We look after road and rail embankments and hire out the same machines from our own depots. Our crews still cut the steep banks on foot, so we want a remote-controlled tracked lawn mower that one person steers from safe ground.

1. We expect to take 500 machines a year, at about $9,000 each.
2. It cuts 800 mm in one pass. The operator sets the cutting height from the remote, from 30 mm or lower to 130 mm or higher.
3. It works on banks of up to 45 degrees, up, down and across, and climbs at 2.5 km/h or more.
4. If the radio link is lost, or someone stops it by hand at the machine, the tracks stop and hold it on that bank.
5. There is no mains supply on site. It must mow at full load for 1.5 hours before it is refuelled or recharged.
6. It fits a trailer bay 1,400 mm long and 1,350 mm wide, passes under rails 700 mm high, and weighs no more than 300 kg.
7. Blade tips stay below the 96.5 m/s allowed in our trade. Stones must not reach an operator who stands behind or beside it.
8. It works in rain, dust and wet grass, and stands outdoors all year.
9. Crews lean on the body and haul at it. Its upper side edges must take 1,000 N anywhere.
10. The electrics are 24 V, to suit our chargers and spares.
11. We pay for repairs. Our fitters must be able to change blades, tracks and drive motors with hand tools, and buy bearings and seals in standard sizes.
12. The remote works at 100 m.
13. We assume a normal builder of grounds machinery, with machining, moulding, presswork, forging, fabrication, foundry, gear cutting, electronics and finishing in house or at suppliers.

The designer's answer:

## What the bank and the blade tips fix

I budget 280 kg: 271 kg of parts, and 9 kg of petrol, oil and leads. With 0.13 of the normal load for rolling, a 45° climb asks of each sprocket 280 × 9.81 × 0.707 × 1.13 / 2 × 0.105 m = 115 N m. Holding still takes 102 N m.

An 800 mm cut reaches 96.5 m/s at 2,304 rpm. Governed at 2,280 rpm, the tips would have 1% left for overshoot when the load drops, and a mechanical governor needs more. So the rotor is governed at 2,100 rpm, which gives 88.0 m/s and leaves 9.7%. That costs 0.5 kW of the engine's 6.7 kW.

## Petrol for the blades, electricity for the tracks

| Choice | Alternative | Why it loses |
|---|---|---|
| Petrol engine, generator, electric tracks | Batteries only | 6.2 kW × 1.5 h = 9.3 kWh. A 0.91 kWh pair of lead batteries weighs 23 kg, so this needs 235 kg of them |
| The same | Hydrostatic tracks | The climb takes 1.9 kW at the sprockets. At 60% efficiency the engine gives up 3.2 kW just when the grass needs it |
| One rotor on the crankshaft | Two small rotors | Two spindles with bearings and a belt drive, against the price aim |
| Engine on the hanging deck | Engine on the frame | A blade belt must follow 130 mm of lift at about 5 kW |
| Tank behind the engine | Tank on the engine | The engine's top stands at 559 mm at the highest cut; a 155 mm tank makes 714 mm, so it clears the 700 mm rails only with the deck lowered |

The generator gives 1.2 kW. The batteries cover the rest of a climb and recover on the level.

## A deck that carries its engine

The deck is 3 mm plate with skirts 126 mm deep, ending 5 mm below the blade edges. Each side's two skirts are welded at the knee into one beam. I estimate its lowest frequency at 43 Hz without the chain curtain and 43 × √(78 / 84) = 41 Hz with it, against the engine's 35 Hz.

Four equal 190 mm arms form a parallelogram and keep the deck level. Two actuators push the front shaft, and tie rods turn the rear one. Their 50 mm stroke gives cuts from 20 to 150 mm.

The hanging mass is about 84 kg. The worst case is the lowest cut, nose down, with the arms square to gravity: 84 × 9.81 × 0.19 = 157 N m. The actuators' lever is then 59 mm, so each pushes about 1,330 N of its 1,500 N. Their screws lock themselves.

The blades swing on bushes, so a stone folds them back. Each weighs about 0.22 kg and pulls 0.22 × 0.323 × 220² = 3.4 kN on the carrier.

## Two spur stages beside each side plate

A 3.2 N m, 3,000 rpm motor drives through 120/17 × 92/17 = 38.2:1. At 95% efficiency that is 116 N m continuous and 186 N m peak, at 3.1 km/h. Spur gears run backwards, so a 4 N m spring brake on the motor holds 4 × 38.2 = 153 N m at the sprocket.

The second pinion carries 116 / 0.0575 = 2,020 N. Its contact stress is 475 × √(2,020 / (20 × 21.25) × 6.41 / 5.41) = about 1,130 MPa. That calls for case-hardened teeth.

The output shaft is 22 mm at the sprocket. On the 18.5 mm core that its keyseat leaves, peak torque makes 150 MPa of shear, which calls for 42CrMo4. The track's pull, 38 mm beyond the shoulder, bends the shaft too; fatigue there, with the keyseat's notch, is to be worked out before release.

The gear housings are sand-cast. Die casting needs four tools, because left and right are mirrored, for 500 shots a year from each. The case's M8 lugs are thicker than the floor that feeds them, so the mould has an iron chill under each.

## Tracks that the depot can change

Each 150 mm rubber track runs round a sprocket, two idlers and two rollers. Every idler and roller has two sealed 6204 bearings. Both idlers slide in slots, with a screw at each end of the axle, so they can be set square and slackened.

The deck hangs between the tracks, which leaves 211 mm uncut on each side. Passes must overlap.

## A body of flat plate and tube

Two 4 mm side plates stand 872 mm apart, tied by the rear box and cross bars. A 20 × 20 × 2 tube stiffens each top edge over the window. With 1,000 N at the middle of its 539 mm it sees 135 N m / 725 mm³ = 186 MPa, counted alone.

The tank holds about 6.8 litres. Two baffles keep fuel over the tap for a few minutes on a side slope, and feet hold the tank 8 mm off the electrics box. Once the fuel has levelled on a 45° side slope, the tap runs dry with about 2.7 litres left, so the tank needs another way to feed it, which isn't in the model yet.

## What each family is made from

| Pieces | Material | Process, and what it asks |
|---|---|---|
| Side plates, beams, gussets, levers, deck | S235 | Laser, brake, weld; flat blanks and straight bends |
| Rear box, covers, hood, generator guard | DC01 | Laser, brake; the hood's arch is rolled |
| Rails, sills, cross bars | S235 tube | Sawn; square or mitred ends |
| Sprocket, its hub, blade carrier | S355 | Laser or turned |
| Blades | Wear steel, 450 HB | Laser, bent, ground |
| Idlers, rollers | Cast iron | Sand-cast with draft, turned |
| Gear cases, covers | A356 | Sand-cast with draft and 2 mm of stock, milled |
| Gears, pinion shafts | 16MnCr5 | Turned, hobbed, hardened, ground |
| Tank | Stainless 304 | Laser, brake, weld |

Laser and brake need no dies of their own for a piece, so they serve the price at 500 a year.

## Bought parts and leads

Engine, generator, track motors, actuators, batteries, drivers, radio, tracks, chain, bearings and belt are bought. Lead batteries serve the price.

The main supply runs through a 150 A fuse and a master switch to a contactor. The stop button cuts the contactor, brake, lift and starter coils, earths the ignition and lets the engine's flywheel brake fall. The aerial stands outside the steel box.

Leads leave the box through four glands. Those that go to the deck hang in loops long enough for the whole lift.

## Assembly and service

1. Weld the frame, ream the pivot bores in line, and coat it.
2. Fit the wheels, then the gearmotors, built on the bench.
3. Fit the lift shafts, then the deck with its engine, rotor and chain curtain.
4. Fit tie rods, actuators and tracks.
5. Fit the electrics, tank, rear cover and hood.

A drive motor comes off with three M6 screws, and the gearbox stays shut. A blade comes off with one M12 bolt. The hood has twelve screws. The rear cover hangs by its top edge while its ten are out.

## Check against the brief

| Need | Verdict |
|---|---|
| 1. Price | Not costed. Direct rotor, laser-cut plate, sand castings and lead batteries serve it |
| 2. Cut | Met: 800 mm wide, 20 to 150 mm high |
| 3. Bank and speed | Missed. The drive gives 116 N m for 115, at 3.1 km/h, but straight uphill, deck raised and tank full, I estimate that it rears at 44 to 47°. The rear idlers must sit further back, which costs weight and ease of turning, and leaves the track less wrap on the sprocket. How far is to be worked out, and the drive with it: at 282 kg the climb takes all of the 116 N m. Grip, turning on the bank and engine oiling to be tested |
| 4. Stop and hold | Brake torque met: 153 N m for 102. Grip when parked and loss of radio to be tested |
| 5. 1.5 hours | Missed on a 45° side slope, otherwise to be tested; at an assumed 3.6 litres an hour, 1.9 hours, but only (6.8 − 2.7) / 3.6 = 1.1 hours on long passes across a 45° bank, until the tank's feed is changed |
| 6. Size and mass | Size met: 1,230 × 1,222 × 620 mm, and 1,249 mm long with the deck at its lowest. Mass not shown: 280 kg is an estimate, and the idlers' move adds to it; it must be summed again, and the first machine weighed |
| 7. Tips | Met at governed speed: 88.0 m/s. Overshoot when the load drops is to be tested, and must stay under 9.7% |
| 7. Stones | To be tested; skirts and a rear flap guard sides and back, and a chain curtain the front |
| 8. Weather | To be tested; gasket, sealed bearings. The box has two side vents, only one with a filter, so the board needs a varnish, which the model lacks so far |
| 9. 1,000 N | Met: 186 MPa in the top rails and about 1,000 N × 350 mm / 4 / 833 mm³ = 105 MPa in the hood's ribs; both yield at 235 |
| 10. 24 V | Met: two 12 V batteries in series |
| 11. Repairs | Met: hand tools, as above; 60 and 62 series bearings and a 25 × 40 × 7 seal |
| 12. 100 m | To be tested; the hand-held transmitter is still to be chosen |
| 13. Builder | Met: fabrication, foundry, machining and gear cutting, as in the table of materials |

Weak spots that stay open:
- The deck's estimated frequency is only 6 Hz above the engine's, and is still to be tested: the chains hang beyond the front arms, where their weight counts for more than the estimate gives it. It must be worked out again with them there, and the skirts stiffened if it comes near 35 Hz.
- The gearbox castings keep some sharp inside corners, which the patterns must round, and the covers' flanges may hold small shrinkage pores. First castings will be cut open, and pores that could leak call for more chills.

## Rearing, flying stones and blades that run on

- The deck's mouth is open at the front, so that standing grass can enter, and nobody may stand there. Stones could still fly out at passers-by, so the deck's top reaches 90 mm past the blade tips and carries a curtain of 41 chains, from skirt to skirt. They are welded to a bar that five M6 screws hold. A chain is 121 mm long when taut, and no blade tip comes nearer to its weld than √(67² + 110²) = 129 mm, so it can't swing into the blades. How well grass passes is to be tested.
- The rotor has no brake of its own and would run on after a stop. So the engine has a spring-applied flywheel brake, held off by the stop circuit; its stopping time is to be tested.

The rear idlers' new place, under need 3, and the tank's new feed, under need 5, aren't yet in the model that follows, and hold up its release.

design.py (build123d, millimetres) builds the pieces and their assembly, and ends with product, the parts list, where each made piece names the folder of its shop programs. Its other words: bodies: what moves as one, the first standing still; joins: how the copies of a body hold; joints: a tree, each at 0 in the pose drawn; loops: pins that close a linkage; couples: gears, screws, belts and cables; rolls: how it runs on the floor; cables: drawn only; order: each copy with the way it comes from, and how far; show: about six seconds of the product at work; along: threaded on before the wire is fixed; yearly: how many are made in a year; spec: the ratings, loads, sizes and flows of such a product; drives: what moves each axis; tools: tool points with their payload. Part 1 of 4:

FILE: design.py
"""Remote-controlled tracked slope mower, 800 mm cut: petrol engine on a hanging deck, electric track drives."""
import math
from collections import defaultdict
from contextlib import contextmanager

from build123d import *

# x points forward, y to the machine's left, z up. A name that ends in _Y is a distance from the middle plane.

RIGHT, LEFT = -1, 1
SIDES = {RIGHT: "right", LEFT: "left"}


def polar(radius, angle, centre=(0, 0)):
    return centre[0] + radius * math.cos(math.radians(angle)), centre[1] + radius * math.sin(math.radians(angle))


def heading(a, b):
    return math.degrees(math.atan2(b[1] - a[1], b[0] - a[0]))


# ---- Body
PLATE = 4  # side plates and beams
SHEET = 2  # hood, rear box and cover
BODY_Y = 440
INNER_Y = BODY_Y - PLATE
TOP_Z, SILL_Z, CHIN_Z, FOOT_Z = 596, 324, 273, 130
REAR_X, NOSE_X, LEG_X, HEEL_X = -566, 556, 372, -440
LEAN = 10  # the rear box leans forward
SLANT = math.tan(math.radians(LEAN))
ARCH_X, ARCH_R, ARCH_ANGLE = 135, 780, 32
ARCH = (ARCH_X, TOP_Z - ARCH_R)
ARCH_END = polar(ARCH_R, 90 - ARCH_ANGLE, ARCH)
BROW_Z = ARCH_END[1] - (NOSE_X - ARCH_END[0]) * math.tan(math.radians(ARCH_ANGLE))
NOSE_Z = 299
WINDOW_Z, WINDOW_X, PILLAR_X, WINDOW_RIM = 566, -411, (134, 228), 30
NOTCH = (-212, -125, 578)
QUARTER_RIB, ARCH_RIB = ((-416, 580), 95, 128), ((85, -20), 439, 470)
SWIRL, SWIRL_BLADES, FAN_PITCH = (-518, 440), 8, 82.5
FAN_W, FAN_T, FILTER_T = 92, 25, 4
FAN_Y = INNER_Y - FILTER_T - FAN_T
SCREW_RIM = 14
HOOD_SCREWS = [*(polar(ARCH_R - SCREW_RIM, 90 - a, ARCH) for a in (5, 16.5, 27)), *((NOSE_X - SCREW_RIM, z) for z in (451, 381, 311))]
HITCH_HOLE, LEVER_HOLE, PILLAR_SCREW = (487, 296), (-168, 586), (217, 359)
RAIL, TUBE_WALL, TUBE_R = 20, 2, 3
HOOD_BAR, FRONT_BAR, SILL_H, SILL_X = 30, 30, 40, (-200, 527)
SILL_Y = INNER_Y - RAIL
MIDDLE_BAR_X = -120
HOOD_REST, REST_X, REST_Z, RIB_HEEL = (30, 16, 8), 177, 564, (500, 345)  # the hood stands on two rests and on the sills
HOOD_Y, RIB, RIB_W = INNER_Y - 0.5, 8, 25
VENT_D, VENT_PITCH, VENT_ROW = 10, 26.5, 11.3
# Vent clusters: place across the hood, first row along the arch, holes in each row
VENTS = [*((s * 270, start, rows) for s in SIDES for start, rows in ((77, (3, 4, 5, 4, 3)), (179, (2, 3, 4, 5, 4, 3, 2)), (281, (2, 3, 4, 5, 4, 3, 2)))),
         (0, 150, (10, 9, 8, 7, 6)), (0, 344, (6, 7, 8, 9, 10, 11))]
NOSE_HOLE, NOSE_HOLE_Z = (80, 60), 365
LAMP, LAMP_Y, LAMP_Z, LAMP_STUDS = (140, 74), 258, 384, 80

# ---- Rear box: X across, Y up the leaning face, Z rearward from the cover's inside
BOX = Plane((REAR_X, 0, TOP_Z), x_dir=(0, -1, 0), z_dir=(-math.cos(math.radians(LEAN)), 0, math.sin(math.radians(LEAN))))
BOX_D, BOX_H, BOX_LIP = 132, 350, 28
WALL_Z, FLOOR_Y = SHEET - BOX_D, SHEET - BOX_H
BULKHEAD_X = REAR_X + BOX_D / math.cos(math.radians(LEAN))
# The fittings stand in a fixed panel at each end, so that no lead goes to the cover between them
PANEL_W, PANEL_X, PANEL_ROWS, COVER_X, COVER_HOOK = 100, 397, (-60, -225, -280), 358, 20
PANEL_AT = (INNER_Y - PANEL_W / 2, -BOX_H / 2)
PANEL = {**{name: (-PANEL_X, y) for name, y in zip(("Aerial", "Overvoltage switch", "Generator lamp"), PANEL_ROWS)},
         **{name: (PANEL_X, -BOX_H - y) for name, y in zip(("Main switch", "Battery meter", "Emergency stop"), PANEL_ROWS)}}
GASKET, COVER_RIM = (20, 3), 17  # width and free thickness of the sealing strip
GASKET_X = COVER_X - 1 - GASKET[0] / 2
LIP_SCREWS = [(x, y) for x in (-330, -110, 110, 330) for y in (-COVER_RIM, COVER_RIM - BOX_H)]
COVER_SCREWS = [*LIP_SCREWS, *((s * GASKET_X, PANEL_AT[1]) for s in SIDES)]
PANEL_HOLE, PANEL_DEPTH = 22.3, 32
BATTERY, BATTERY_X, BATTERY_Z, BAR_Z, BAR_ROD_X = (222, 171, 106), 111.2, -77, -48, 225.5
BAR_T, ROD_PLAY = 3, (3, 5)  # the rods stand in slots, and are set in or out against cases that are 2 mm off size
BOARD, BOARD_AT, BOARD_HOLES, STANDOFF = (170, 100, 1.6), (0, -82), (80, 90), 12
# Units on the bulkhead: size, pitch of their two studs, places
UNITS = {"Motor driver": ((100, 130, 38), 146, [(282, -220), (-282, -220)]), "Regulator": ((120, 80, 45), 96, [(-170, -85)]),
         "Contactor": ((60, 50, 38), 66, [(135, -80)]), "Fuse box": ((44, 56, 26), 72, [(205, -80)]), "Main fuse": ((30, 56, 24), 72, [(270, -80)]),
         "Receiver": ((30, 44, 14), 60, [(-275, -80)])}
# Their studs and sockets: diameter and place on the top
UNIT_TERMINALS = {"Motor driver": {"signal": (12, -36, 53), "minus": (10, -12, 53), "plus": (10, 12, 53), "motor": (16, 36, 53)},
                  "Regulator": {"generator": (14, -44, 28), "switch": (8, -22, 28), "lamp": (8, -4, 28), "minus": (10, 18, 28), "plus": (10, 44, 28)},
                  "Fuse box": {"battery": (12, 11, 16), "charge": (10, 11, -16), "switch": (12, -11, 16), "control": (8, -11, -16)},
                  "Contactor": {"in": (12, 18, 12), "out": (12, 0, -14), "coil plus": (6, -20, 14), "coil minus": (6, -20, 0)},
                  "Main fuse": {"battery": (12, 0, -16), "load": (12, 0, 16)}, "Receiver": {"channels": (10, 0, -14), "aerial": (6, 0, 14)}}
TERMINAL_H, BLOCK_H = 5, 8
# Middle of each terminal block and header on the control board
TERMINALS = {"right actuator": (62, 42), "right lamp": (46, 42), "engine": (20, 42), "right brake": (-13, 42), "left brake": (-29, 42), "left lamp": (-46, 42), "left actuator": (-62, 42),
             "supply": (62, -42), "stop": (46, -42), "coil": (32, -42), "meter": (18, -42), "fan": (-13, -42), "right driver": (-28, -43), "left driver": (-43, -43), "receiver": (-63, -43)}
GLAND_X, GLAND_Y, GLAND_HOLE, GLAND_H, GLAND_THREAD = 390, (-32, -106), 40.3, 36, 9  # M40 x 1.5
# Upper and lower gland: each cable's size, and its place about the middle
GLAND_WAYS = [{"lamp": (11, polar(7, 0)), "actuator": (11, polar(7, 120)), "starter": (11, polar(7, 240))},
              {"deck": (12, (0, 7)), "motor": (12, (0, -7)), "brake": (5, (-10, 0))}]
DRAINS = [(s * 300, -114) for s in SIDES]  # at the floor's lowest edge

# ---- Tank
TANK_T, TANK_Y, TANK_X, TANK_Z = 1.5, 355, -374, (420, 575)
TANK_GAP, TANK_FEET = 8, [(s * 315, y) for s in SIDES for y in (-40, -120)]  # air between the fuel and the electrics
BAFFLE_Y, BAFFLE_DROP, BAFFLE_NOTCH = 90, 35, (4, 3)
NECK_X, NECK_H = -400, 32
TAP_AT, TAP_Z, TAP_STEM, TAP_TAIL = (-407, 0), TANK_Z[0] - 11, 12, (26, 14)  # between the baffles, which keep fuel over it on a side slope

# ---- Tracks
PITCH, LINKS, TRACK_W, TRACK_Y = 60, 40, 150, 536  # the track runs 10 clear of the gussets
LUG_H, CARCASS, CORD, GUIDE_H = 13, 11, 6, 26
TRACK_Z = LUG_H + CARCASS
SPROCKET, TEETH, SPROCKET_T, TOOTH_R = (-300, 272), 11, 12, 110
ROOT_R = round(TEETH * PITCH / math.tau - CORD)
IDLER_R, ROLLER_R, RIM_W, HUB_D, WEB = 78, 62, 24, 60, 10
# The welding jig holds the beam's flanges 0.3 wider than BEAM_IN, and the axle screws draw them in
BEAM_X, BEAM_Z, BEAM_L, BEAM_H, BEAM_IN = 22, TRACK_Z + IDLER_R, 992, 80, 73
BEAM_TOP = BEAM_Z + BEAM_H / 2
FLANGE = BEAM_IN / 2 + PLATE
ROLLER_X, ROLLER_Z, REAR_IDLER_X = 128, TRACK_Z + ROLLER_R, -405
WHEEL_SLOT, IDLER_NOTCH_X, AXLE_SLOT = (140, 32), 318, (382, 474, 12)
BEAM_TOP_X = 416  # the top ends short of the track's guide teeth
LUG_X, LUG_T, ANGLE, SCREW_OFF = 350, 6, (30, 5), 18
TENSION_L = 110
GUSSET_T, GUSSET_W, GUSSETS = 8, (11, 52), {"Rear gusset": -200, "Gusset": 62, "Front gusset": 324}
AXLE_D, WHEEL_BEARING = 20, (20, 47, 14)
SPACER_L = (BEAM_IN - 2 * WHEEL_BEARING[2]) / 3
HUB_L = SPACER_L + 2 * WHEEL_BEARING[2]
CIRCLIP_T, CIRCLIP_GROOVE = 1.75, (49.5, 1.85)


def runs(circles):
    """The straight runs of a belt laid anticlockwise round (x, y, r) circles: start, end and outward angle of each."""
    out = []
    for a, b in zip(circles, circles[1:] + circles[:1]):
        angle = heading(a, b) - math.degrees(math.acos((a[2] - b[2]) / math.dist(a[:2], b[:2])))
        out.append((polar(a[2], angle, a), polar(b[2], angle, b), angle))
    return out


def belt_length(circles):
    r = runs(circles)
    return sum(math.dist(a, b) + c[2] * math.radians((angle - before[2]) % 360) for (a, b, angle), before, c in zip(r, r[-1:] + r, circles))


def tensioned(circles_at, length, x):
    """Where the sliding wheel stands when the belt is taut."""
    for _ in range(20):
        x += (length - belt_length(circles_at(x))) / 2
    return round(x, 1)


def track_wheels(front_x, out=0):
    return [(*SPROCKET, ROOT_R + out), (REAR_IDLER_X, BEAM_Z, IDLER_R + out), (front_x, BEAM_Z, IDLER_R + out)]


FRONT_IDLER_X = tensioned(lambda x: track_wheels(x, CORD), LINKS * PITCH, 460)

# ---- Gearbox, about the sprocket's axis; z runs outward from the side plate's inner face
MOTOR_AT = (-18, 79)
STAGE_1, STAGE_2, BACKLASH = (0.8, 17, 120), (1.25, 17, 92), 0.08  # module, pinion, wheel
SPAN_1, SPAN_2, SPAN = STAGE_1[0] * sum(STAGE_1[1:]) / 2, STAGE_2[0] * sum(STAGE_2[1:]) / 2, math.hypot(*MOTOR_AT)
LAY_AT = polar(SPAN_2, heading((0, 0), MOTOR_AT) + math.degrees(math.acos((SPAN ** 2 + SPAN_2 ** 2 - SPAN_1 ** 2) / (2 * SPAN * SPAN_2))))
RATIO = STAGE_1[2] / STAGE_1[1] * STAGE_2[2] / STAGE_2[1]
SPLIT, CASE_FLOOR, CASE_BACK, DRAFT, CAST_WALL = -5, -19.5, -31, 2, 6
COVER_ROOM, COVER_NOSE, LAY_BOSS = 18, 58, 34
WHEEL_1, WHEEL_2, PINION = (-18, -6), (-4, 16), (-6, 17)
OUT_INNER, OUT_OUTER, LAY_INNER, LAY_OUTER = (17, 35, 10, -27), (25, 52, 15, 34), (12, 28, 8, -27.5), (12, 32, 10, 18)  # bore, outside, width, place
SEAL = (25, 40, 7)
MOUNTS = [*(polar(79, a) for a in (5, -65, -135)), polar(66, 200, LAY_AT)]
DOWELS = [polar(74, -30), polar(82, -165)]
CASE_SCREWS = [polar(42, 100, MOTOR_AT), polar(77, -100)]
MOTOR_D, MOTOR_L, MOTOR_CAP, SPIGOT_D = 100, 62, 18, 40
MOTOR_SCREWS, COUNTERBORE = [polar(39, a) for a in (30, 150, 270)], (11, 10)  # through the motor from its cap
BRAKE_D, BRAKE_L, BRAKE_SCREWS = 84, 28, [polar(36, a) for a in (90, 210, 330)]
HUB_SEAT, HUB_END = 62, TRACK_Y - INNER_Y + SPROCKET_T / 2
# Keys: width, height, length, depth in the shaft, shaft diameter, place along it
WHEEL_1_KEY, WHEEL_2_KEY, SPROCKET_KEY = (5, 5, 10, 3, 15, -12), (8, 7, 18, 4, 28, 6), (6, 6, 36, 3.5, 22, 83)

# ---- Lift
PIVOT_Z, FRONT_PIVOT_X, REAR_PIVOT_X = 306, 432, -155
SHIM = (16, 22, 2)  # at each end of a cross shaft, chosen from 0 to 4 thick to suit the welded frame's width
SHAFT_D, SHAFT_Y, LEVER_T, BOSS_D = 25, SILL_Y - 1.5 - SHIM[2], 8, 25
ARM_L, ARM_Y = 190, {FRONT_PIVOT_X: 285, REAR_PIVOT_X: 250}  # the rear arms rise between the motors' brakes
PUSH_PIN, TIE_PIN, STAY_PIN = (-19, 70), (0, 48), (-3, 104)  # the push pin stands only a little behind the shaft, for leverage at the lowest cut
ACTUATOR_AT, ACTUATOR_Y, RETRACTED, STROKE = (168, 339), 391, 217, 50
PUSH_AT = (FRONT_PIVOT_X + PUSH_PIN[0], PIVOT_Z + PUSH_PIN[1])
EXTENDED = math.dist(ACTUATOR_AT, PUSH_AT)
FORK_W, BRACKET_W, BRACKET_T, TIE_Y = 40, 50, 5, 345
STAY_L = ACTUATOR_Y + FORK_W / 2 - LEVER_T - TIE_Y - LEVER_T / 2
CLEVIS_L, TIE_IN, TIE_THREAD = 40, 24, 35
TIE_L = FRONT_PIVOT_X - REAR_PIVOT_X - 2 * TIE_IN

# ---- Deck
DECK_Z, DECK_T, DECK_Y, DECK_X, SKIRT_H = 221, 3, 418, (-450, 545), 126
DECK_TAPER = (-115, 325)
LIP_ANGLE, LIP_L = 42, 30
DECK_PIN_H, DECK_LUG_T, DECK_FORK = 55, 5, 20
ARM_DROP = PIVOT_Z - DECK_Z - DECK_PIN_H
ARM_END = (-math.sqrt(ARM_L ** 2 - ARM_DROP ** 2), -ARM_DROP)
ENGINE_X, ENGINE_PLATE_T, ENGINE_BOLTS = 55, 5, [polar(127, a) for a in (45, 135, 225, 315)]
ENGINE_Z = DECK_Z + ENGINE_PLATE_T
CRANK_D, CRANK_END_Z, SHOULDER_Z, PULLEY_W = 25.4, 146, 212, 24
ENGINE_PULLEY, GENERATOR_PULLEY, BELT, BELT_L = 140, 75, (13, 8, 3.3), 1030  # section A: width, height, pitch line below the top
BELT_SPAN = tensioned(lambda x: [(0, 0, ENGINE_PULLEY / 2), (x, 0, GENERATOR_PULLEY / 2)], BELT_L, 340)
GENERATOR_X, GENERATOR_EAR_Y = ENGINE_X - BELT_SPAN, 72
CRANK_KEY, GENERATOR_KEY = (6.35, 6.35, 50, 3.2, CRANK_D, 183), (5, 5, 16, 3, 15, 200)
GUARD_X, GUARD_L, GUARD_Y, GUARD_H, GUARD_T = -292, 128, 90, 209, 1.5
GUARD_SCREWS = [(x, s * (GUARD_Y + 15)) for x in (-50, 50) for s in SIDES]
TRAY_X, TRAY_Y, TRAY_H, TRAY_T, TRAY_RIM, TRAY_HOLE = (-415, 107), 115, 53, 1.5, 25, 51  # the belt cover, about the engine's axis
TRAY_SCREWS = [(x, s * (TRAY_Y + 15)) for x in (-390, -160, 70) for s in SIDES]
EXHAUST_AT, EXHAUST_D, EXHAUST_HOLE = (225, -160), 26, 46  # the engine exhausts down through the deck
FLAP_H, FLAP_T, FLAP_W, FLAP_SCREWS, FLAP_SCREW_Z = 115, 4, 620, (-280, -140, 0, 140, 280), DECK_Z - 24
# The chains hang so far ahead of the blade tips that they can't reach them; the screws stand behind the chains
CURTAIN_X, CURTAIN_Y, CURTAIN_T, CURTAIN_SCREWS = 522, 408, 4, [(-18, y) for y in (-360, -180, 0, 180, 360)]
CHAIN, CHAIN_LINKS, CHAINS, CHAIN_SPACING = (5, 18.5, 17), 6, 41, 20  # wire, pitch, width
CUT_W, CUT_Z, BLADE_T, BLADE_W, BLADE_R, BLADE_CRANK, BEVEL = 800, 100, 4, 56, 250, 25, 30
CARRIER_Z, CARRIER_T, CARRIER_SCREWS = 120, 8, [polar(32, a) for a in (45, 135, 225, 315)]
BLADE_L, BLADE_DROP = CUT_W / 2 - BLADE_R - 1, CARRIER_Z - 0.5 - BLADE_T - CUT_Z
BLADE_HUB_L = SHOULDER_Z - PULLEY_W - CARRIER_Z - CARRIER_T
ENGINE_RPM, MOTOR_RPM, MOTOR_NM, MOTOR_PEAK, GEAR_YIELD = 2100, 3000, 3.2, 1.6, 0.95


# ================================================================ Sketch helpers

def outline(*corners):
    """A face through corners (x, y), rounded where a radius follows."""
    if sum(a[0] * b[1] - b[0] * a[1] for a, b in zip(corners, corners[1:] + corners[:1])) < 0:
        corners = corners[::-1]
    face = Face(Wire.make_polygon([c[:2] for c in corners]))
    for x, y, *radius in corners:
        if radius:
            face = face.fillet_2d(radius[0], [nearest(face, (x, y))])
    return face


def nearest(shape, point):
    return min(shape.vertices(), key=lambda v: math.dist((v.X, v.Y), point))


def hull(*circles):
    """The face inside a belt laid anticlockwise round (x, y, r) circles."""
    r, edges = runs(list(circles)), []
    for (a, b, angle), before, c in zip(r, r[-1:] + r, circles):
        edges += [Edge.make_three_point_arc(before[1], polar(c[2], angle - (angle - before[2]) % 360 / 2, c), a), Edge.make_line(a, b)]
    return Face(Wire(edges))


def folded(points, t, r):
    """The section of a sheet t thick that lies left of a line of points, with inner bend radius r."""
    ways = [heading(a, b) for a, b in zip(points, points[1:])]
    this, other = [points[0]], [polar(t, ways[0] + 90, points[0])]
    for p, a, b in zip(points[1:], ways, ways[1:]):
        turn = (b - a + 180) % 360 - 180
        this.append((*p, r + t * (turn > 0)))
        other.append((*polar(t / math.cos(math.radians(turn / 2)), a + turn / 2 + 90, p), r + t * (turn < 0)))
    return outline(*this, points[-1], polar(t, ways[-1] + 90, points[-1]), *other[::-1])


def flange(a, b, angle, length, t, corner, seams=()):
    """A flange bent down, at an inner radius of t, from the edge a-b of a sheet whose top is z = 0. At an end that is among the seams, its leg runs out square to meet the next one."""
    seam_a, seam_b = a in seams, b in seams
    along = (Vector(b) - Vector(a)).normalized()
    a, b, down = Vector(a) + along * t / 2, Vector(b) - along * t / 2, Vector(0, 0, -t)
    root, axis, out = Face(Wire.make_polygon([a, b, b + down, a + down])), Axis(a + down * 2, along), down.cross(along) / t * length
    a, b = a - along * t / 2 * seam_a, b + along * t / 2 * seam_b
    tips = [(p.X, p.Y) if seam else (p.X, p.Y, corner) for p, seam in ((a + out, seam_a), (b + out, seam_b))]
    leg = Solid.extrude(outline((a.X, a.Y), *tips, (b.X, b.Y)), down)
    return [Solid.revolve(root, angle, axis), leg.rotate(axis, angle)]


def gear(module, teeth):
    """The face of a 20 degree involute gear, one tooth on +x."""
    pitch = module * teeth / 2
    base, root, tip = pitch * math.cos(math.radians(20)), pitch - 1.25 * module, pitch + module
    involute = lambda r: math.sqrt(max(r / base, 1) ** 2 - 1) - math.acos(min(base / r, 1))
    half = lambda r: math.degrees((math.pi * module / 2 - BACKLASH) / (2 * pitch) + involute(pitch) - involute(r))
    radii, edges = (root, pitch - 0.1 * module, tip), []
    for k in range(teeth):
        at = 360 / teeth * k
        up, down = [polar(r, at - half(r)) for r in radii], [polar(r, at + half(r)) for r in radii[::-1]]
        edges += [Edge.make_three_point_arc(*up), Edge.make_line(up[2], down[0]), Edge.make_three_point_arc(*down),
                  Edge.make_line(down[2], polar(root, at + 360 / teeth - half(root)))]
    return Face(Wire(edges))


def box(x, y, z, r=0):
    """A block between two values on each axis, its upright edges rounded."""
    corners = [(x[0], y[0]), (x[1], y[0]), (x[1], y[1]), (x[0], y[1])]
    return Solid.extrude(outline(*[(*c, r) if r else c for c in corners]), (0, 0, z[1] - z[0])).translate((0, 0, z[0]))


def rod(a, b, d):
    way = Vector(b) - Vector(a)
    return Solid.make_cylinder(d / 2, way.length, Plane(a, z_dir=way))


def turned(*profile):
    """The solid of a profile of (radius, z) corners about the z axis."""
    return Solid.revolve(Plane.XZ * outline(*profile), 360, Axis.Z)


def stepped(*steps, chamfer=0.5):
    """The profile of a shaft from its steps (diameter, from, to), rising along z, each outer corner chamfered."""
    points = []
    for before, (d, a, b), after in zip([(0,), *steps], steps, [*steps[1:], (0,)]):
        points += [(d / 2 - chamfer, a), (d / 2, a + chamfer)] if d - before[0] > 2.5 * chamfer else [(d / 2, a)]
        points += [(d / 2, b - chamfer), (d / 2 - chamfer, b)] if d - after[0] > 2.5 * chamfer else [(d / 2, b)]
    return points


def bore(d, a, b, chamfer=0.5):
    """The profile of a through bore with a lead-in at each end, falling along z."""
    return [(d / 2 + chamfer, b), (d / 2, b - chamfer), (d / 2, a + chamfer), (d / 2 + chamfer, a)]


def solid_shaft(profile):
    return [(0, profile[0][1]), *profile, (0, profile[-1][1])]


def keyseat(key, shift=0):
    """The round-ended seat of a DIN 6885 key on the +x side of a shaft along z."""
    w, h, length, depth, d, z = key
    return Solid.extrude(Plane((d / 2 - depth, 0, z + shift), x_dir=(0, 0, 1), z_dir=(1, 0, 0)) * hull(((w - length) / 2, 0, w / 2), ((length - w) / 2, 0, w / 2)), (h, 0, 0))


def keyway_top(key):
    return key[4] / 2 - key[3] + key[1] + 0.3


def keyway(key):
    return box((0, keyway_top(key)), (-key[0] / 2, key[0] / 2), (-300, 300))


def cut_holes(d, places):
    """Round holes in the sketch at hand."""
    for place in places:
        add(Face(Wire.make_circle(d / 2)).translate(place), mode=Mode.SUBTRACT)


ON_BASE = (Align.CENTER, Align.CENTER, Align.MIN)


# ================================================================ Frame

def box_point(y, z):
    p = BOX.from_local_coords((0, y, z))
    return p.X, p.Z


def swirl_blade():
    """One opening of a vent, too narrow for a finger. The fan blows in by the left vent, and the air leaves by the right one."""
    a, b, c, d = (0.5, 12), (0.5, 44), (11, 42), (4.5, 11)
    return Face(Wire([Edge.make_three_point_arc(d, (12, 25), c), Edge.make_line(c, b), Edge.make_three_point_arc(b, (3.5, 27), a), Edge.make_three_point_arc(a, (1.8, 9.6), d)]))


def fan_holes():
    return [polar(FAN_PITCH / math.sqrt(2), 45 - LEAN + 90 * k, SWIRL) for k in range(4)]


def make_side_plate():
    with BuildSketch() as middle:
        add(outline((WINDOW_X - (WINDOW_Z - SILL_Z) * SLANT, SILL_Z, 10), (PILLAR_X[0], SILL_Z), (PILLAR_X[0], WINDOW_Z, 25), (NOTCH[1], WINDOW_Z), (NOTCH[1], NOTCH[2], 3),
                    (NOTCH[0], NOTCH[2], 3), (NOTCH[0], WINDOW_Z), (WINDOW_X, WINDOW_Z, 25)))
        with Locations(ARCH_RIB[0]):
            Circle(ARCH_RIB[2], mode=Mode.SUBTRACT)
        add(Face(Wire.make_circle(QUARTER_RIB[2]), [Wire.make_circle(QUARTER_RIB[1])]).translate(QUARTER_RIB[0]), mode=Mode.SUBTRACT)
        with Locations(SPROCKET):  # the gearbox cover stands out through the plate
            add(bulge(CAST_WALL + 2))
    with BuildSketch() as low:
        add(outline((NOTCH[1], SILL_Z, 18), (PILLAR_X[0], SILL_Z, 18), (PILLAR_X[0], WINDOW_Z), (NOTCH[1], WINDOW_Z)))
        with Locations(ARCH_RIB[0]):
            Circle(ARCH_RIB[1], mode=Mode.INTERSECT)
        fillet(nearest(low, (NOTCH[1], SILL_Z + 42)), 30)
    with BuildSketch() as front:
        add(outline((PILLAR_X[1], SILL_Z), (NOSE_X - WINDOW_RIM, SILL_Z), (NOSE_X - WINDOW_RIM, TOP_Z), (PILLAR_X[1], TOP_Z)))
        with Locations(ARCH):
            Circle(ARCH_R - WINDOW_RIM, mode=Mode.INTERSECT)
        with Locations((NOSE_X - 21, NOSE_Z + 6)):
            Circle(62, mode=Mode.SUBTRACT)
        fillet([v for v in front.vertices() if v.X < 300 or v.Y > 400], 15)
    with BuildPart() as plate:
        with BuildSketch() as face:
            with BuildLine():
                Polyline(ARCH_END, (NOSE_X, BROW_Z), (NOSE_X, CHIN_Z), (LEG_X, CHIN_Z), (LEG_X, FOOT_Z), (HEEL_X, FOOT_Z),
                         box_point(-BOX_H - 4, -BOX_D - 4), box_point(-BOX_H - 4, 0), (REAR_X, TOP_Z), (ARCH_X, TOP_Z))
                RadiusArc((ARCH_X, TOP_Z), ARCH_END, ARCH_R)
            make_face()
            for corner, radius in (((NOSE_X, BROW_Z), 5), ((NOSE_X, CHIN_Z), 25), ((LEG_X, CHIN_Z), 45), (box_point(-BOX_H, 0), 6)):
                fillet(nearest(face, corner), radius)
            add([middle.sketch, low.sketch, front.sketch], mode=Mode.SUBTRACT)
            with Locations(SWIRL), PolarLocations(0, SWIRL_BLADES):
                add(swirl_blade(), mode=Mode.SUBTRACT)
            cut_holes(4.5, fan_holes())
            cut_holes(9, HOOD_SCREWS + [(SPROCKET[0] + x, SPROCKET[1] + z) for x, z in MOUNTS])
            cut_holes(17, [(FRONT_PIVOT_X, PIVOT_Z), (REAR_PIVOT_X, PIVOT_Z)])
            cut_holes(13, [HITCH_HOLE])
            cut_holes(6.6, [LEVER_HOLE, PILLAR_SCREW])
        extrude(amount=PLATE, dir=(0, 0, 1))
    return plate.part


def square_tube(w, h, length):
    """A tube along x from 0, w wide in y and h high in z."""
    with BuildPart() as tube:
        with BuildSketch(Plane.YZ):
            RectangleRounded(w, h, TUBE_R)
            RectangleRounded(w - 2 * TUBE_WALL, h - 2 * TUBE_WALL, TUBE_R - TUBE_WALL, mode=Mode.SUBTRACT)
        extrude(amount=length)
    return tube.part


RAIL_X = BULKHEAD_X - RAIL / 2 * SLANT
RAIL_L, SILL_L = ARCH_X - HOOD_BAR - RAIL_X, SILL_X[1] - SILL_X[0]
SILL_HOLES = [(x - SILL_X[0], z - SILL_Z + SILL_H / 2, d) for x, z, d in ((FRONT_PIVOT_X, PIVOT_Z, BOSS_D), (REAR_PIVOT_X, PIVOT_Z, BOSS_D), (*HITCH_HOLE, 13))]
CLIP_Y = 378


def make_top_rail():
    with BuildPart() as rail:
        add(square_tube(RAIL, RAIL, RAIL_L + RAIL).translate((-RAIL, 0, 0)))
        split(bisect_by=Plane((0, 0, 0), z_dir=(1, 0, -SLANT)))  # mitred to the bulkhead
    return rail.part


def make_sill():
    with BuildPart() as sill:
        add(square_tube(RAIL, SILL_H, SILL_L))
        for x, z, d in SILL_HOLES:
            add(rod((x, -RAIL, z), (x, RAIL, z), d), mode=Mode.SUBTRACT)
    return sill.part


def make_hood_bar():
    with BuildPart() as bar:
        add(square_tube(HOOD_BAR, RAIL, 2 * INNER_Y))
        for s in SIDES:  # pilot holes for the cable clips' screws
            add(rod((INNER_Y + s * CLIP_Y, 0, 0), (INNER_Y + s * CLIP_Y, 0, -RAIL), 3.8), mode=Mode.SUBTRACT)
    return bar.part


def make_front_bar():
    return square_tube(FRONT_BAR, SILL_H, 2 * SILL_Y)


def make_middle_bar():
    """It ties the sills together beside the sprockets, against the tracks' splay."""
    return square_tube(RAIL, SILL_H, 2 * SILL_Y)


def make_hood_rest():
    """About the middle of the top edge that lies on the side plate."""
    length, width, thickness = HOOD_REST
    with BuildPart() as rest:
        with BuildSketch():
            add(outline((-length / 2, 0), (length / 2, 0), (length / 2, width, 4), (-length / 2, width, 4)))
        extrude(amount=-thickness)
    return rest.part


BOSS_PROFILE, BOSS_BORE = stepped((BOSS_D - 0.1, 0, RAIL)), 18  # H7 seat of a 16 x 18 flanged bush


def make_pivot_boss():
    with BuildPart() as boss:
        add(turned(*BOSS_PROFILE, *bore(BOSS_BORE, 0, RAIL)))
    return boss.part


def axle_holes():
    """Tension slots and roller holes, about the middle of the beam's flange."""
    with BuildSketch() as holes:
        with GridLocations(AXLE_SLOT[0] + AXLE_SLOT[1], 0, 2, 1):
            SlotOverall(AXLE_SLOT[1] - AXLE_SLOT[0], AXLE_SLOT[2])
        with Locations([(s * ROLLER_X, ROLLER_Z - BEAM_Z) for s in SIDES]):
            Circle(5.5)
    return holes.sketch


def make_track_beam():
    """Top and outer flange; y points away from the body."""
    top, face, wall, end = BEAM_H / 2, FLANGE, BODY_Y - TRACK_Y, BEAM_TOP_X
    bend_y, bend_z, slot = face - 2 * PLATE, top - 2 * PLATE, WHEEL_SLOT[1] / 2
    half = [(end - 6, wall), (end, -face), (end, -slot, 3), (IDLER_NOTCH_X, -slot, slot - 1), (IDLER_NOTCH_X, slot, slot - 1), (end, slot, 3), (end, bend_y)]
    with BuildPart() as beam:
        with BuildSketch(Plane.XY.offset(top - PLATE)):
            add(outline(*half, *[(-x, *rest) for x, *rest in half[::-1]]))
            with GridLocations(2 * ROLLER_X, 0, 2, 1):
                SlotOverall(*WHEEL_SLOT, mode=Mode.SUBTRACT)
        extrude(amount=PLATE)
        with BuildSketch(Plane.XZ.offset(-bend_y)):
            with Locations((0, top - PLATE / 2)):
                Rectangle(2 * end, PLATE)
        revolve(axis=Axis((0, bend_y, bend_z), (-1, 0, 0)), revolution_arc=90)
        with BuildSketch(Plane.XZ.offset(-face)):
            SlotOverall(BEAM_L, BEAM_H)
            with Locations((0, bend_z)):  # the bend, and a relief at each of its ends
                Rectangle(2 * (end + PLATE), BEAM_H, align=(Align.CENTER, Align.MIN), mode=Mode.SUBTRACT)
                with GridLocations(2 * end + PLATE, 0, 2, 1):
                    Rectangle(PLATE, 2 * PLATE, mode=Mode.SUBTRACT)
            add(axle_holes(), mode=Mode.SUBTRACT)
        extrude(amount=PLATE)
    return beam.part


def make_beam_cheek():
    with BuildPart() as cheek:
        with BuildSketch():
            with Locations((0, -PLATE / 2)):
                SlotOverall(BEAM_L, BEAM_H - PLATE)
            add(axle_holes(), mode=Mode.SUBTRACT)
        extrude(amount=PLATE)
    return cheek.part


def gusset(knee_z, top_z):
    """Narrow where the track passes, wide on the beam."""
    with BuildPart() as plate:
        with BuildSketch():
            add(outline((0, 0), (GUSSET_W[1], 0), (GUSSET_W[0], knee_z - BEAM_TOP, 20), (GUSSET_W[0], top_z - BEAM_TOP, 2), (0, top_z - BEAM_TOP)))
        extrude(amount=GUSSET_T / 2, both=True)
    return plate.part


def make_rear_gusset():
    """The track passes above it."""
    with BuildPart() as plate:
        with BuildSketch():
            add(outline((0, 0), (GUSSET_W[1], 0), (GUSSET_W[0], SILL_Z - BEAM_TOP, 2), (0, SILL_Z - BEAM_TOP)))
        extrude(amount=GUSSET_T / 2, both=True)
    return plate.part


def make_gusset():
    return gusset(270, SILL_Z)


def make_front_gusset():
    return gusset(205, 310)


def make_tension_lug():
    with BuildPart() as lug:
        with BuildSketch():
            add(outline((0, -17), (ANGLE[0] + 1, -17, 4), (ANGLE[0] + 1, 17, 4), (0, 17)))
            cut_holes(11, [(SCREW_OFF, 0)])
        extrude(amount=LUG_T / 2, both=True)
    return lug.part


ANGLE_L, ANGLE_HOLE = 34, 19


def make_tension_angle():
    """The leg along x lies on the beam under the axle's screw; the other is tapped M10 for the tension screw, which is welded in."""
    with BuildPart() as angle:
        with BuildSketch():
            add(outline((0, 0), (ANGLE[0], 0), ANGLE, (ANGLE[1], ANGLE[1]), ANGLE[::-1], (0, ANGLE[0])))
        extrude(amount=ANGLE_L / 2, both=True)
        add([rod((ANGLE_HOLE, 0, 0), (ANGLE_HOLE, ANGLE[1], 0), 11), rod((0, SCREW_OFF, 0), (ANGLE[1], SCREW_OFF, 0), 10)], mode=Mode.SUBTRACT)
    return angle.part


def make_actuator_bracket():
    """A fork about the actuator's rear pin, open toward +x."""
    back, low, half = -34, SILL_Z - SILL_H + 4 - ACTUATOR_AT[1], BRACKET_W / 2
    with BuildPart() as bracket:
        with BuildSketch(Plane.XY.offset(low)):
            add(folded([(12, half), (back, half), (back, -half), (12, -half)], BRACKET_T, 1.5 * BRACKET_T))
        extrude(amount=12 - low)
        fillet(bracket.edges().filter_by(Axis.Y).group_by(Axis.X)[-1], 11)
        add(rod((0, -half, 0), (0, half, 0), 10.2), mode=Mode.SUBTRACT)
    return bracket.part


def unit_studs(name):
    return [(x, y + s * UNITS[name][1] / 2) for x, y in UNITS[name][2] for s in SIDES]


def board_posts():
    return [(BOARD_AT[0] + a * BOARD_HOLES[0], BOARD_AT[1] + b * BOARD_HOLES[1] / 2) for a in (-1, 0, 1) for b in SIDES]


def rod_slots():
    """For the battery rods, about their row."""
    with BuildSketch() as slots:
        with Locations([(s * (BAR_ROD_X + (ROD_PLAY[1] - ROD_PLAY[0]) / 2), 0) for s in SIDES]):
            SlotCenterToCenter(sum(ROD_PLAY), 6.6)
    return slots.sketch


def make_rear_box():
    """Top, bulkhead and floor in one sheet, with two lips for the cover."""
    with BuildPart() as shell:
        with BuildSketch(Plane.YZ):
            add(folded([(-BOX_LIP, -SHEET), (SHEET * SLANT, -SHEET), (BOX_D * SLANT, -BOX_D), (-BOX_H, -BOX_D), (-BOX_H, -SHEET), (BOX_LIP - BOX_H, -SHEET)][::-1], SHEET, SHEET))
        extrude(amount=INNER_Y, both=True)
        with BuildSketch(Plane.XY.offset(-BOX_D)):
            for d, places in ((5, [p for name in UNITS for p in unit_studs(name)]), (4.2, board_posts()), (7, TANK_FEET),
                              (GLAND_HOLE, [(s * GLAND_X, y) for s in SIDES for y in GLAND_Y])):
                with Locations(places):
                    Circle(d / 2)
        extrude(amount=SHEET, mode=Mode.SUBTRACT)
        with BuildSketch(Plane.XY.offset(-SHEET)):
            with Locations(LIP_SCREWS):
                Circle(8.7 / 2)
        extrude(amount=-SHEET, mode=Mode.SUBTRACT)
        extrude(Plane.XZ.offset(BOX_H) * Pos(0, BAR_Z) * rod_slots(), -SHEET, mode=Mode.SUBTRACT)
        add([rod((x, -BOX_H, z), (x, FLOOR_Y, z), 8) for x, z in DRAINS], mode=Mode.SUBTRACT)
    return shell.part


def make_switch_panel():
    """The left one, about its middle; the right one is the same piece, turned half round."""
    with BuildPart() as panel:
        with BuildSketch():
            Rectangle(PANEL_W, BOX_H - 2 * BOX_LIP)
            cut_holes(PANEL_HOLE, [(PANEL_AT[0] - PANEL_X, y - PANEL_AT[1]) for y in PANEL_ROWS])
            cut_holes(8.7, [(PANEL_AT[0] - GASKET_X, 0)])
        extrude(amount=SHEET)
    return panel.part


def make_rear_cover():
    """Its top edge is bent onto the box's roof: it hangs there while the screws are out, and sheds the rain."""
    with BuildPart() as cover:
        with BuildSketch(Plane.YZ):
            add(folded([(1 - BOX_H, 0), (0, 0), (COVER_HOOK * SLANT, -COVER_HOOK)], SHEET, SHEET))
        extrude(amount=COVER_X, both=True)
        fillet(cover.edges().filter_by(Axis.Z).group_by(Axis.Y)[0], 4)
        with BuildSketch():
            with Locations(COVER_SCREWS):
                Circle(3.5)
        extrude(amount=SHEET, mode=Mode.SUBTRACT)
    return cover.part


def make_battery_bar():
    """An angle over the batteries' rear top edge."""
    back = BAR_Z - BATTERY_Z - BATTERY[2] / 2
    with BuildPart() as bar:
        with BuildSketch(Plane.YZ):
            add(folded([(back, -25), (back, 0), (15, 0)], BAR_T, BAR_T))
        extrude(amount=BAR_ROD_X + ROD_PLAY[1] + 12, both=True)
        extrude(rod_slots(), BAR_T, mode=Mode.SUBTRACT)
    return bar.part


def make_control_board():
    with BuildPart() as board:
        with BuildSketch():
            RectangleRounded(*BOARD[:2], 3)
            with GridLocations(*BOARD_HOLES, 3, 2):
                Circle(1.6, mode=Mode.SUBTRACT)
        extrude(amount=BOARD[2])
    return board.part


# ================================================================ Hood, about the centre of its arch

def on_arch(x, z):
    return x - ARCH[0], z - ARCH[1]


def under_hood(a, b, start, corner):
    """The band from a to b below the hood's outside, from an angle on the arch to the foot of the nose."""
    nose, foot = on_arch(NOSE_X, NOSE_Z)
    brow = lambda depth: (nose - depth, on_arch(0, BROW_Z)[1] - depth * math.tan(math.radians(45 - ARCH_ANGLE / 2)))
    arc = lambda depth: [polar(ARCH_R - depth, 90 - t) for t in (start, ARCH_ANGLE / 2, ARCH_ANGLE - (depth > 10) * 2)]
    outer, inner = arc(a), arc(b)
    path = [outer[2], brow(a), (nose - a, foot), (nose - b, foot), brow(b), inner[2]]
    face = Face(Wire([Edge.make_three_point_arc(*outer), *[Edge.make_line(p, q) for p, q in zip(path, path[1:])], Edge.make_three_point_arc(*inner[::-1]), Edge.make_line(inner[0], outer[0])]))
    for depth, radius in zip((a, b), corner):
        face = face.fillet_2d(radius, [nearest(face, brow(depth))])
    return face


def make_hood():
    nose = NOSE_X - ARCH[0]
    vents = [(y + (k - (count - 1) / 2) * VENT_PITCH, (start + row * VENT_ROW) / ARCH_R) for y, start, rows in VENTS for row, count in enumerate(rows) for k in range(count)]
    with BuildPart() as hood:
        with BuildSketch(Plane.XZ):
            add(under_hood(0, SHEET, 0.05, (2 * SHEET, SHEET)))
        extrude(amount=HOOD_Y, both=True)
        with Locations([Plane((ARCH_R * math.sin(a), y, ARCH_R * math.cos(a)), z_dir=(math.sin(a), 0, math.cos(a))) for y, a in vents]):
            Cylinder(VENT_D / 2, 4 * SHEET, mode=Mode.SUBTRACT)
        with BuildSketch(Plane.YZ.offset(nose)):
            with Locations((0, NOSE_HOLE_Z - ARCH[1])):
                SlotOverall(*NOSE_HOLE)
            with Locations([(s * LAMP_Y, LAMP_Z - ARCH[1]) for s in SIDES]):
                Circle(7)
                with GridLocations(LAMP_STUDS, 0, 2, 1):
                    Circle(2.75)
        extrude(amount=-SHEET, mode=Mode.SUBTRACT)
    return hood.part


def make_hood_rib():
    """A pad at its top end stands on the hood rest, and a heel at its foot on the sill."""
    rear, front, inside = REST_X - HOOD_REST[0] / 2, REST_X + HOOD_REST[0] / 2, NOSE_X - RIB_W
    pad = [(rear, REST_Z), (front + RIB_W, REST_Z), (front + RIB_W, REST_Z + 10), (rear, REST_Z + 10)]
    heel = [(RIB_HEEL[0], SILL_Z), (inside, SILL_Z), (inside, RIB_HEEL[1]), RIB_HEEL]
    with BuildPart() as rib:
        with BuildSketch():
            add(under_hood(SHEET, SHEET + RIB_W, 2, (4, 4)))
            add([outline(*[on_arch(*p) for p in corners]) for corners in (pad, heel)])
            cut_holes(8, [on_arch(*p) for p in HOOD_SCREWS])
        extrude(amount=RIB, dir=(0, 0, 1))
    return rib.part


# ================================================================ Tank, about its front top edge

TANK_H = TANK_Z[1] - TANK_Z[0]
TANK_BACK = [(BULKHEAD_X + TANK_GAP / math.cos(math.radians(LEAN)) - (TOP_Z - z) * SLANT - TANK_X, z - TANK_Z[1]) for z in TANK_Z]  # its back, below and above
TANK_PLACE = Pos(TANK_X, 0, TANK_Z[1])


def make_tank_back():
    """Back and bottom."""
    with BuildPart() as back:
        with BuildSketch(Plane.XZ):
            add(folded([TANK_BACK[1], TANK_BACK[0], (-TANK_T, -TANK_H)], TANK_T, SHEET))
        extrude(amount=TANK_Y, both=True)
        add(rod((TAP_AT[0] - TANK_X, TAP_AT[1], -TANK_H), (TAP_AT[0] - TANK_X, TAP_AT[1], 5 - TANK_H), 14.2), mode=Mode.SUBTRACT)
    return back.part


def make_tank_front():
    with BuildPart() as front:
        with BuildSketch(Plane.XZ):
            add(folded([(0, -TANK_H), (0, 0), (TANK_BACK[1][0] + TANK_T / math.cos(math.radians(LEAN)), 0)], TANK_T, SHEET))
        extrude(amount=TANK_Y, both=True)
        add(rod((NECK_X - TANK_X, 0, -5), (NECK_X - TANK_X, 0, 0), 30.2), mode=Mode.SUBTRACT)
    return front.part


def tank_section(top):
    """The tank's inside, from its bottom up to a height."""
    back = lambda z: TANK_BACK[1][0] + z * SLANT + TANK_T / math.cos(math.radians(LEAN))
    return outline((-TANK_T, TANK_T - TANK_H), (-TANK_T, top, SHEET + 0.5), (back(top), top), (back(TANK_T - TANK_H), TANK_T - TANK_H, SHEET + 0.5))


def make_tank_end():
    with BuildPart() as end:
        with BuildSketch():
            add(tank_section(-TANK_T))
        extrude(amount=TANK_T)
    return end.part


def make_tank_baffle():
    """The tank fills over its top, and the fuel levels slowly through the notch at its foot."""
    with BuildPart() as baffle:
        with BuildSketch():
            add(tank_section(-BAFFLE_DROP))
            with Locations((TAP_AT[0] - TANK_X, TANK_T - TANK_H)):
                Rectangle(BAFFLE_NOTCH[0], 2 * BAFFLE_NOTCH[1], mode=Mode.SUBTRACT)
        extrude(amount=TANK_T / 2, both=True)
    return baffle.part


NECK_STEPS = [(30, -3, 0), (42, 0, 4), (26, 4, NECK_H - 14), (30, NECK_H - 14, NECK_H)]  # M30 x 1.5 for the cap
NECK_PROFILE, NECK_BORE = stepped(*NECK_STEPS), 22
TANK_BOSS_PROFILE = stepped((14, -TANK_T, 0), (20, 0, 10))  # tapped M10 x 1 for the fuel tap
TANK_FOOT_PROFILE = stepped((18, 0, TANK_GAP))  # tapped M6


def make_filler_neck():
    with BuildPart() as neck:
        add(turned(*NECK_PROFILE, *bore(NECK_BORE, -3, NECK_H)))
    return neck.part


def make_tank_boss():
    with BuildPart() as boss:
        add(turned(*solid_shaft(TANK_BOSS_PROFILE)))
        Hole(5)
    return boss.part


def make_tank_foot():
    with BuildPart() as foot:
        add(turned(*solid_shaft(TANK_FOOT_PROFILE)))
        Hole(3)
    return foot.part


# ================================================================ Wheels and sprocket

N7 = 0.02  # a bearing's seat is this much smaller than its outer ring
WHEEL_BORE = WHEEL_BEARING[1] - N7  # two 6204 bearings
STOCK = 2  # on the faces of a casting that are machined


def wheel_casting(radius):
    """Drafted both ways from the middle plane, with stock on the tread and the hub's ends."""
    slope, rim, hub, end = math.tan(math.radians(DRAFT)), radius - 13, HUB_D / 2, HUB_L / 2 + STOCK
    half = [(radius + STOCK, RIM_W / 2, 5), (rim + 1, RIM_W / 2, 2), (rim, WEB / 2, 3), (hub + (end - WEB / 2) * slope, WEB / 2, 3), (hub, end), (0, end)]
    return turned(*[(r, -z, *rest) for r, z, *rest in half[::-1]], (radius + STOCK + RIM_W / 2 * slope, 0), *half)


def wheel(radius):
    with BuildPart() as part:
        add(wheel_casting(radius))
        Cylinder(radius, HUB_L, mode=Mode.INTERSECT)
        add(turned(*solid_shaft(bore(WHEEL_BORE, -HUB_L / 2, HUB_L / 2))), mode=Mode.SUBTRACT)
        with Locations([(0, 0, s * (SPACER_L - CIRCLIP_GROOVE[1]) / 2) for s in SIDES]):
            Cylinder(CIRCLIP_GROOVE[0] / 2, CIRCLIP_GROOVE[1], mode=Mode.SUBTRACT)
    return part.part


def make_idler():
    return wheel(IDLER_R)


def make_roller():
    return wheel(ROLLER_R)


AXLE_PROFILE, AXLE_TAP = stepped((AXLE_D - 0.02, -BEAM_IN / 2, BEAM_IN / 2), chamfer=1), (10, 20, 26)  # thread, its depth, the drill's depth


def tapped(d, depth, drilled, z, way):
    """A blind tapped hole on the z axis, from z along way."""
    core = (d - THREAD_PITCH[d]) / 2
    return turned((0, z), (d / 2, z), (d / 2, z + way * depth), (core, z + way * depth), (core, z + way * drilled), (0, z + way * (drilled + 0.6 * core)))


def make_wheel_axle():
    with BuildPart() as axle:
        add(turned(*solid_shaft(AXLE_PROFILE)))
        add([tapped(*AXLE_TAP, s * BEAM_IN / 2, -s) for s in SIDES], mode=Mode.SUBTRACT)
    return axle.part


SLEEVES = {"Wheel spacer": (25, 21, SPACER_L), "Crank stay": (16, 8.5, STAY_L)}  # outside, bore, length


def sleeve(outside, inside, length):
    with BuildPart() as part:
        add(turned(*solid_shaft(stepped((outside, 0, length), chamfer=0.3))))
        Hole(inside / 2)
    return part.part


def make_wheel_spacer():
    return sleeve(*SLEEVES["Wheel spacer"])


HUB_PILOT, SHOULDER_CHAMFER = 36, 0.3
SPROCKET_HUB_PROFILE = stepped((45, HUB_SEAT, HUB_END - SPROCKET_T), (HUB_PILOT - 0.2, HUB_END - SPROCKET_T, HUB_END))


def make_sprocket():
    with BuildPart() as sprocket:
        with BuildSketch() as face:
            Circle(ROOT_R)
            with PolarLocations(0, TEETH):
                add(outline((ROOT_R - 4, -13), (TOOTH_R, -6, 3), (TOOTH_R, 6, 3), (ROOT_R - 4, 13)))
            with PolarLocations(55, 4, start_angle=50 - SPROCKET_TURN):
                SlotOverall(56, 36, rotation=90, mode=Mode.SUBTRACT)
            Circle(HUB_PILOT / 2, mode=Mode.SUBTRACT)
        extrude(amount=SPROCKET_T)
    return sprocket.part


def make_sprocket_hub():
    with BuildPart() as hub:
        add(turned(*SPROCKET_HUB_PROFILE, *bore(SPROCKET_KEY[4], HUB_SEAT, HUB_END, SHOULDER_CHAMFER)))
        add(keyway(SPROCKET_KEY), mode=Mode.SUBTRACT)
    return hub.part


# ================================================================ Gearbox; the left one is the right one's mirror image

BULGE = [(0, 0, 61), (*LAY_AT, 20)]  # the room round the output wheel and its pinion


def bulge(wall=0):
    return hull(*[(x, y, r + wall) for x, y, r in BULGE])

def case_room(wall=0):
    return hull((0, 0, 61 + wall), (*MOTOR_AT, 45 + wall), (*LAY_AT, 51 + wall))


def case_outline():
    with BuildSketch() as face:
        add(case_room(CAST_WALL + 1))
        for place in MOUNTS + DOWELS + CASE_SCREWS[1:]:
            centre, radius = LAY_AT if place == MOUNTS[-1] else (0, 0), 10 if place in MOUNTS else 8
            add(hull((*place, radius), (*polar(24, heading(place, centre), place), radius + 4)))
    return face.face()


def drafted(face, z, to, taper=DRAFT):
    """A face drawn from z to another height, narrowing by the draft."""
    with BuildPart() as part:
        extrude(face.translate((0, 0, z)) if to > z else -face.translate((0, 0, z)), abs(to - z), taper=taper)
    return part.part


def hollow(face, z, to):
    """A drafted pocket with a rounded floor."""
    pocket = drafted(face, z, to).solid()
    return pocket.fillet(2, pocket.faces().sort_by(Axis.Z)[-(to > z)].edges())


def disc(place, d):
    return Face(Wire.make_circle(d / 2)).translate(place)


def gear_case_casting():
    """The case as it leaves the sand, with stock on the rim and the back."""
    with BuildSketch() as room:
        add(case_room())
        add(hull((*CASE_SCREWS[0], 7), (*polar(20, 100, CASE_SCREWS[0]), 12)), mode=Mode.SUBTRACT)
        fillet(room.vertices().sort_by_distance(CASE_SCREWS[0] + (0,))[2:4], 4)
    with BuildPart() as case:
        add(drafted(case_outline(), CASE_BACK - STOCK, SPLIT + STOCK))
        add(hollow(room.face(), SPLIT + STOCK, CASE_FLOOR), mode=Mode.SUBTRACT)
    return case.part


def gear_cover_pattern():
    """The cover's outside, with stock on its nose and on both faces of its flange."""
    roof = COVER_ROOM + CAST_WALL
    with BuildPart() as cover:
        add(drafted(case_outline(), SPLIT - STOCK, STOCK))
        add(hollow(bulge(CAST_WALL), 0, roof))
        add(drafted(disc((0, 0), 68), COVER_ROOM, COVER_NOSE + STOCK))
        add(drafted(disc(LAY_AT, 40), COVER_ROOM, LAY_BOSS))
        fillet([w.edge() for w in cover.faces().filter_by(Plane.XY).filter_by_position(Axis.Z, roof - 0.1, roof + 0.1)[0].inner_wires()], 2)
    return cover.part


def gear_cover_core():
    return hollow(bulge(), SPLIT - STOCK, COVER_ROOM)


def seat(place, d, mouth, floor, relief):
    """A bearing seat with a lead-in, and a relief under the inner ring."""
    way = math.copysign(1, floor - mouth)
    return turned((0, mouth), (d / 2 + 0.5, mouth), (d / 2, mouth + way * 0.5), (d / 2, floor), (relief / 2, floor), (relief / 2, floor + way * 0.5), (0, floor + way * 0.5)).translate(place)


H7, END_PLAY = 0.01, 0.2  # the inner rings are pressed on the shafts; the outer rings slide in their seats, with some play between the floors
CASE_SEATS = [((0, 0), OUT_INNER[1] + H7, CASE_FLOOR, OUT_INNER[3] - END_PLAY, 29), (LAY_AT, LAY_INNER[1] + H7, CASE_FLOOR, LAY_INNER[3] - END_PLAY, 23)]
COVER_SEATS = [((0, 0), OUT_OUTER[1] + H7, COVER_ROOM, OUT_OUTER[3] + OUT_OUTER[2], 44), (LAY_AT, LAY_OUTER[1] + H7, COVER_ROOM, LAY_OUTER[3] + LAY_OUTER[2], 25)]
MOTOR_HOLES = [(MOTOR_AT[0] + x, MOTOR_AT[1] + y) for x, y in MOTOR_SCREWS]
CASE_TAP = (5, 13, 17)


def make_right_gear_case():
    through = lambda places, d, top=SPLIT, low=CASE_BACK: [rod((*p, low), (*p, top), d) for p in places]
    with BuildPart() as case:
        add(gear_case_casting())
        add(box((-200, 200), (-200, 200), (CASE_BACK, SPLIT)), mode=Mode.INTERSECT)
        add([seat(*s) for s in CASE_SEATS], mode=Mode.SUBTRACT)
        add(through([MOTOR_AT], SPIGOT_D, CASE_FLOOR) + through(MOTOR_HOLES, 6, CASE_FLOOR) + through(MOUNTS, 8) + through(DOWELS, 5), mode=Mode.SUBTRACT)
        add([tapped(*CASE_TAP, SPLIT, -1).translate(p) for p in CASE_SCREWS], mode=Mode.SUBTRACT)
    return case.part


def make_right_gear_cover():
    through = lambda places, d, top=0: [rod((*p, SPLIT), (*p, top), d) for p in places]
    with BuildPart() as cover:
        add(gear_cover_pattern())
        add(gear_cover_core(), mode=Mode.SUBTRACT)
        add(box((-200, 200), (-200, 200), (SPLIT, COVER_NOSE)), mode=Mode.INTERSECT)
        with BuildSketch():
            Circle(200)
            add(bulge(CAST_WALL + 1), mode=Mode.SUBTRACT)
        extrude(amount=STOCK, dir=(0, 0, 1), mode=Mode.SUBTRACT)
        add([seat(*s) for s in COVER_SEATS], mode=Mode.SUBTRACT)
        add(through([(0, 0)], SEAL[1], COVER_NOSE) + through(MOUNTS, 9) + through(DOWELS, 5.03), mode=Mode.SUBTRACT)
        with Locations(CASE_SCREWS):
            CounterSinkHole(2.75, 5.6, -SPLIT, 90)
    return cover.part


def make_left_gear_case():
    return mirror(make_right_gear_case(), Plane.YZ)


def make_left_gear_cover():
    return mirror(make_right_gear_cover(), Plane.YZ)


def gear_wheel(stage, faces, key):
    with BuildPart() as part:
        with BuildSketch(Plane.XY.offset(faces[0])):
            add(gear(stage[0], stage[2]))
        extrude(amount=faces[1] - faces[0], dir=(0, 0, 1))
        add([turned(*solid_shaft(bore(key[4], *faces))), keyway(key)], mode=Mode.SUBTRACT)
    return part.part


def make_first_wheel():
    return gear_wheel(STAGE_1, WHEEL_1, WHEEL_1_KEY)


def make_output_wheel():
    return gear_wheel(STAGE_2, WHEEL_2, WHEEL_2_KEY)


PINION_D, TIGHT = STAGE_2[0] * (STAGE_2[1] + 2), (0.03, 0.05)  # the press fits of the two wheels, on ground seats
LAY_SHOULDER = LAY_INNER[3] + LAY_INNER[2]
PINION_STEPS = [(LAY_INNER[0] + 0.01, LAY_INNER[3], LAY_SHOULDER), (WHEEL_1_KEY[4] + TIGHT[0], LAY_SHOULDER, PINION[0]), (PINION_D, *PINION),
                (16, PINION[1], LAY_OUTER[3]), (LAY_OUTER[0] + 0.01, LAY_OUTER[3], LAY_OUTER[3] + LAY_OUTER[2])]
THREAD_END, OUT_SHOULDER = HUB_END + 25, OUT_INNER[3] + OUT_INNER[2]
OUTPUT_STEPS = [(OUT_INNER[0] + 0.01, OUT_INNER[3], OUT_SHOULDER), (22, OUT_SHOULDER, WHEEL_2[0]), (WHEEL_2_KEY[4] + TIGHT[1], *WHEEL_2),
                (32, WHEEL_2[1], OUT_OUTER[3]), (OUT_OUTER[0] + 0.01, OUT_OUTER[3], HUB_SEAT), (SPROCKET_KEY[4] - 0.03, HUB_SEAT, HUB_END - 2),
                (13, HUB_END - 2, HUB_END + 2), (16, HUB_END + 2, THREAD_END)]


def make_pinion_shaft():
    with BuildPart() as shaft:
        add([turned(*solid_shaft(stepped(*steps))) for steps in (PINION_STEPS[:2], PINION_STEPS[3:])])
        add([rod((0, 0, PINION[0] - 1), (0, 0, PINION[0]), PINION_STEPS[1][0]), rod((0, 0, PINION[1]), (0, 0, PINION[1] + 0.5), PINION_STEPS[3][0])])
        with BuildSketch(Plane.XY.offset(PINION[0])):
            add(gear(*STAGE_2[:2]))
        extrude(amount=PINION[1] - PINION[0], dir=(0, 0, 1))
        add(keyseat(WHEEL_1_KEY), mode=Mode.SUBTRACT)
    return shaft.part


def make_output_shaft():
    with BuildPart() as shaft:
        add(turned(*solid_shaft(stepped(*OUTPUT_STEPS, chamfer=SHOULDER_CHAMFER))))
        add([keyseat(WHEEL_2_KEY), keyseat(SPROCKET_KEY)], mode=Mode.SUBTRACT)
    return shaft.part


# ================================================================ Lift

SHAFT_PROFILE, SHAFT_TAP = stepped((SHAFT_D, -SHAFT_Y, SHAFT_Y)), (12, 22, 29)
PIN_L, PIN_HEAD = BODY_Y + 2.5 - SHAFT_Y, (22, 7)
PIN_STEPS = [(12, -PIN_L - 20, -PIN_L - 3), (9.5, -PIN_L - 3, -PIN_L), (15.96, -PIN_L, 0)]
ARM_BUSH = 14  # H7 seat of a 12 x 14 wrapped bush


def make_cross_shaft():
    with BuildPart() as shaft:
        add(turned(*solid_shaft(SHAFT_PROFILE)))
        add([tapped(*SHAFT_TAP, s * SHAFT_Y, -s) for s in SIDES], mode=Mode.SUBTRACT)
    return shaft.part


def make_pivot_pin():
    with BuildPart() as pin:
        with BuildSketch():
            RegularPolygon(PIN_HEAD[0] / 2, 6, major_radius=False)
        extrude(amount=PIN_HEAD[1])
        add(turned(*solid_shaft(stepped(*PIN_STEPS, (PIN_HEAD[0] - 2, 0, 1)))))
    return pin.part
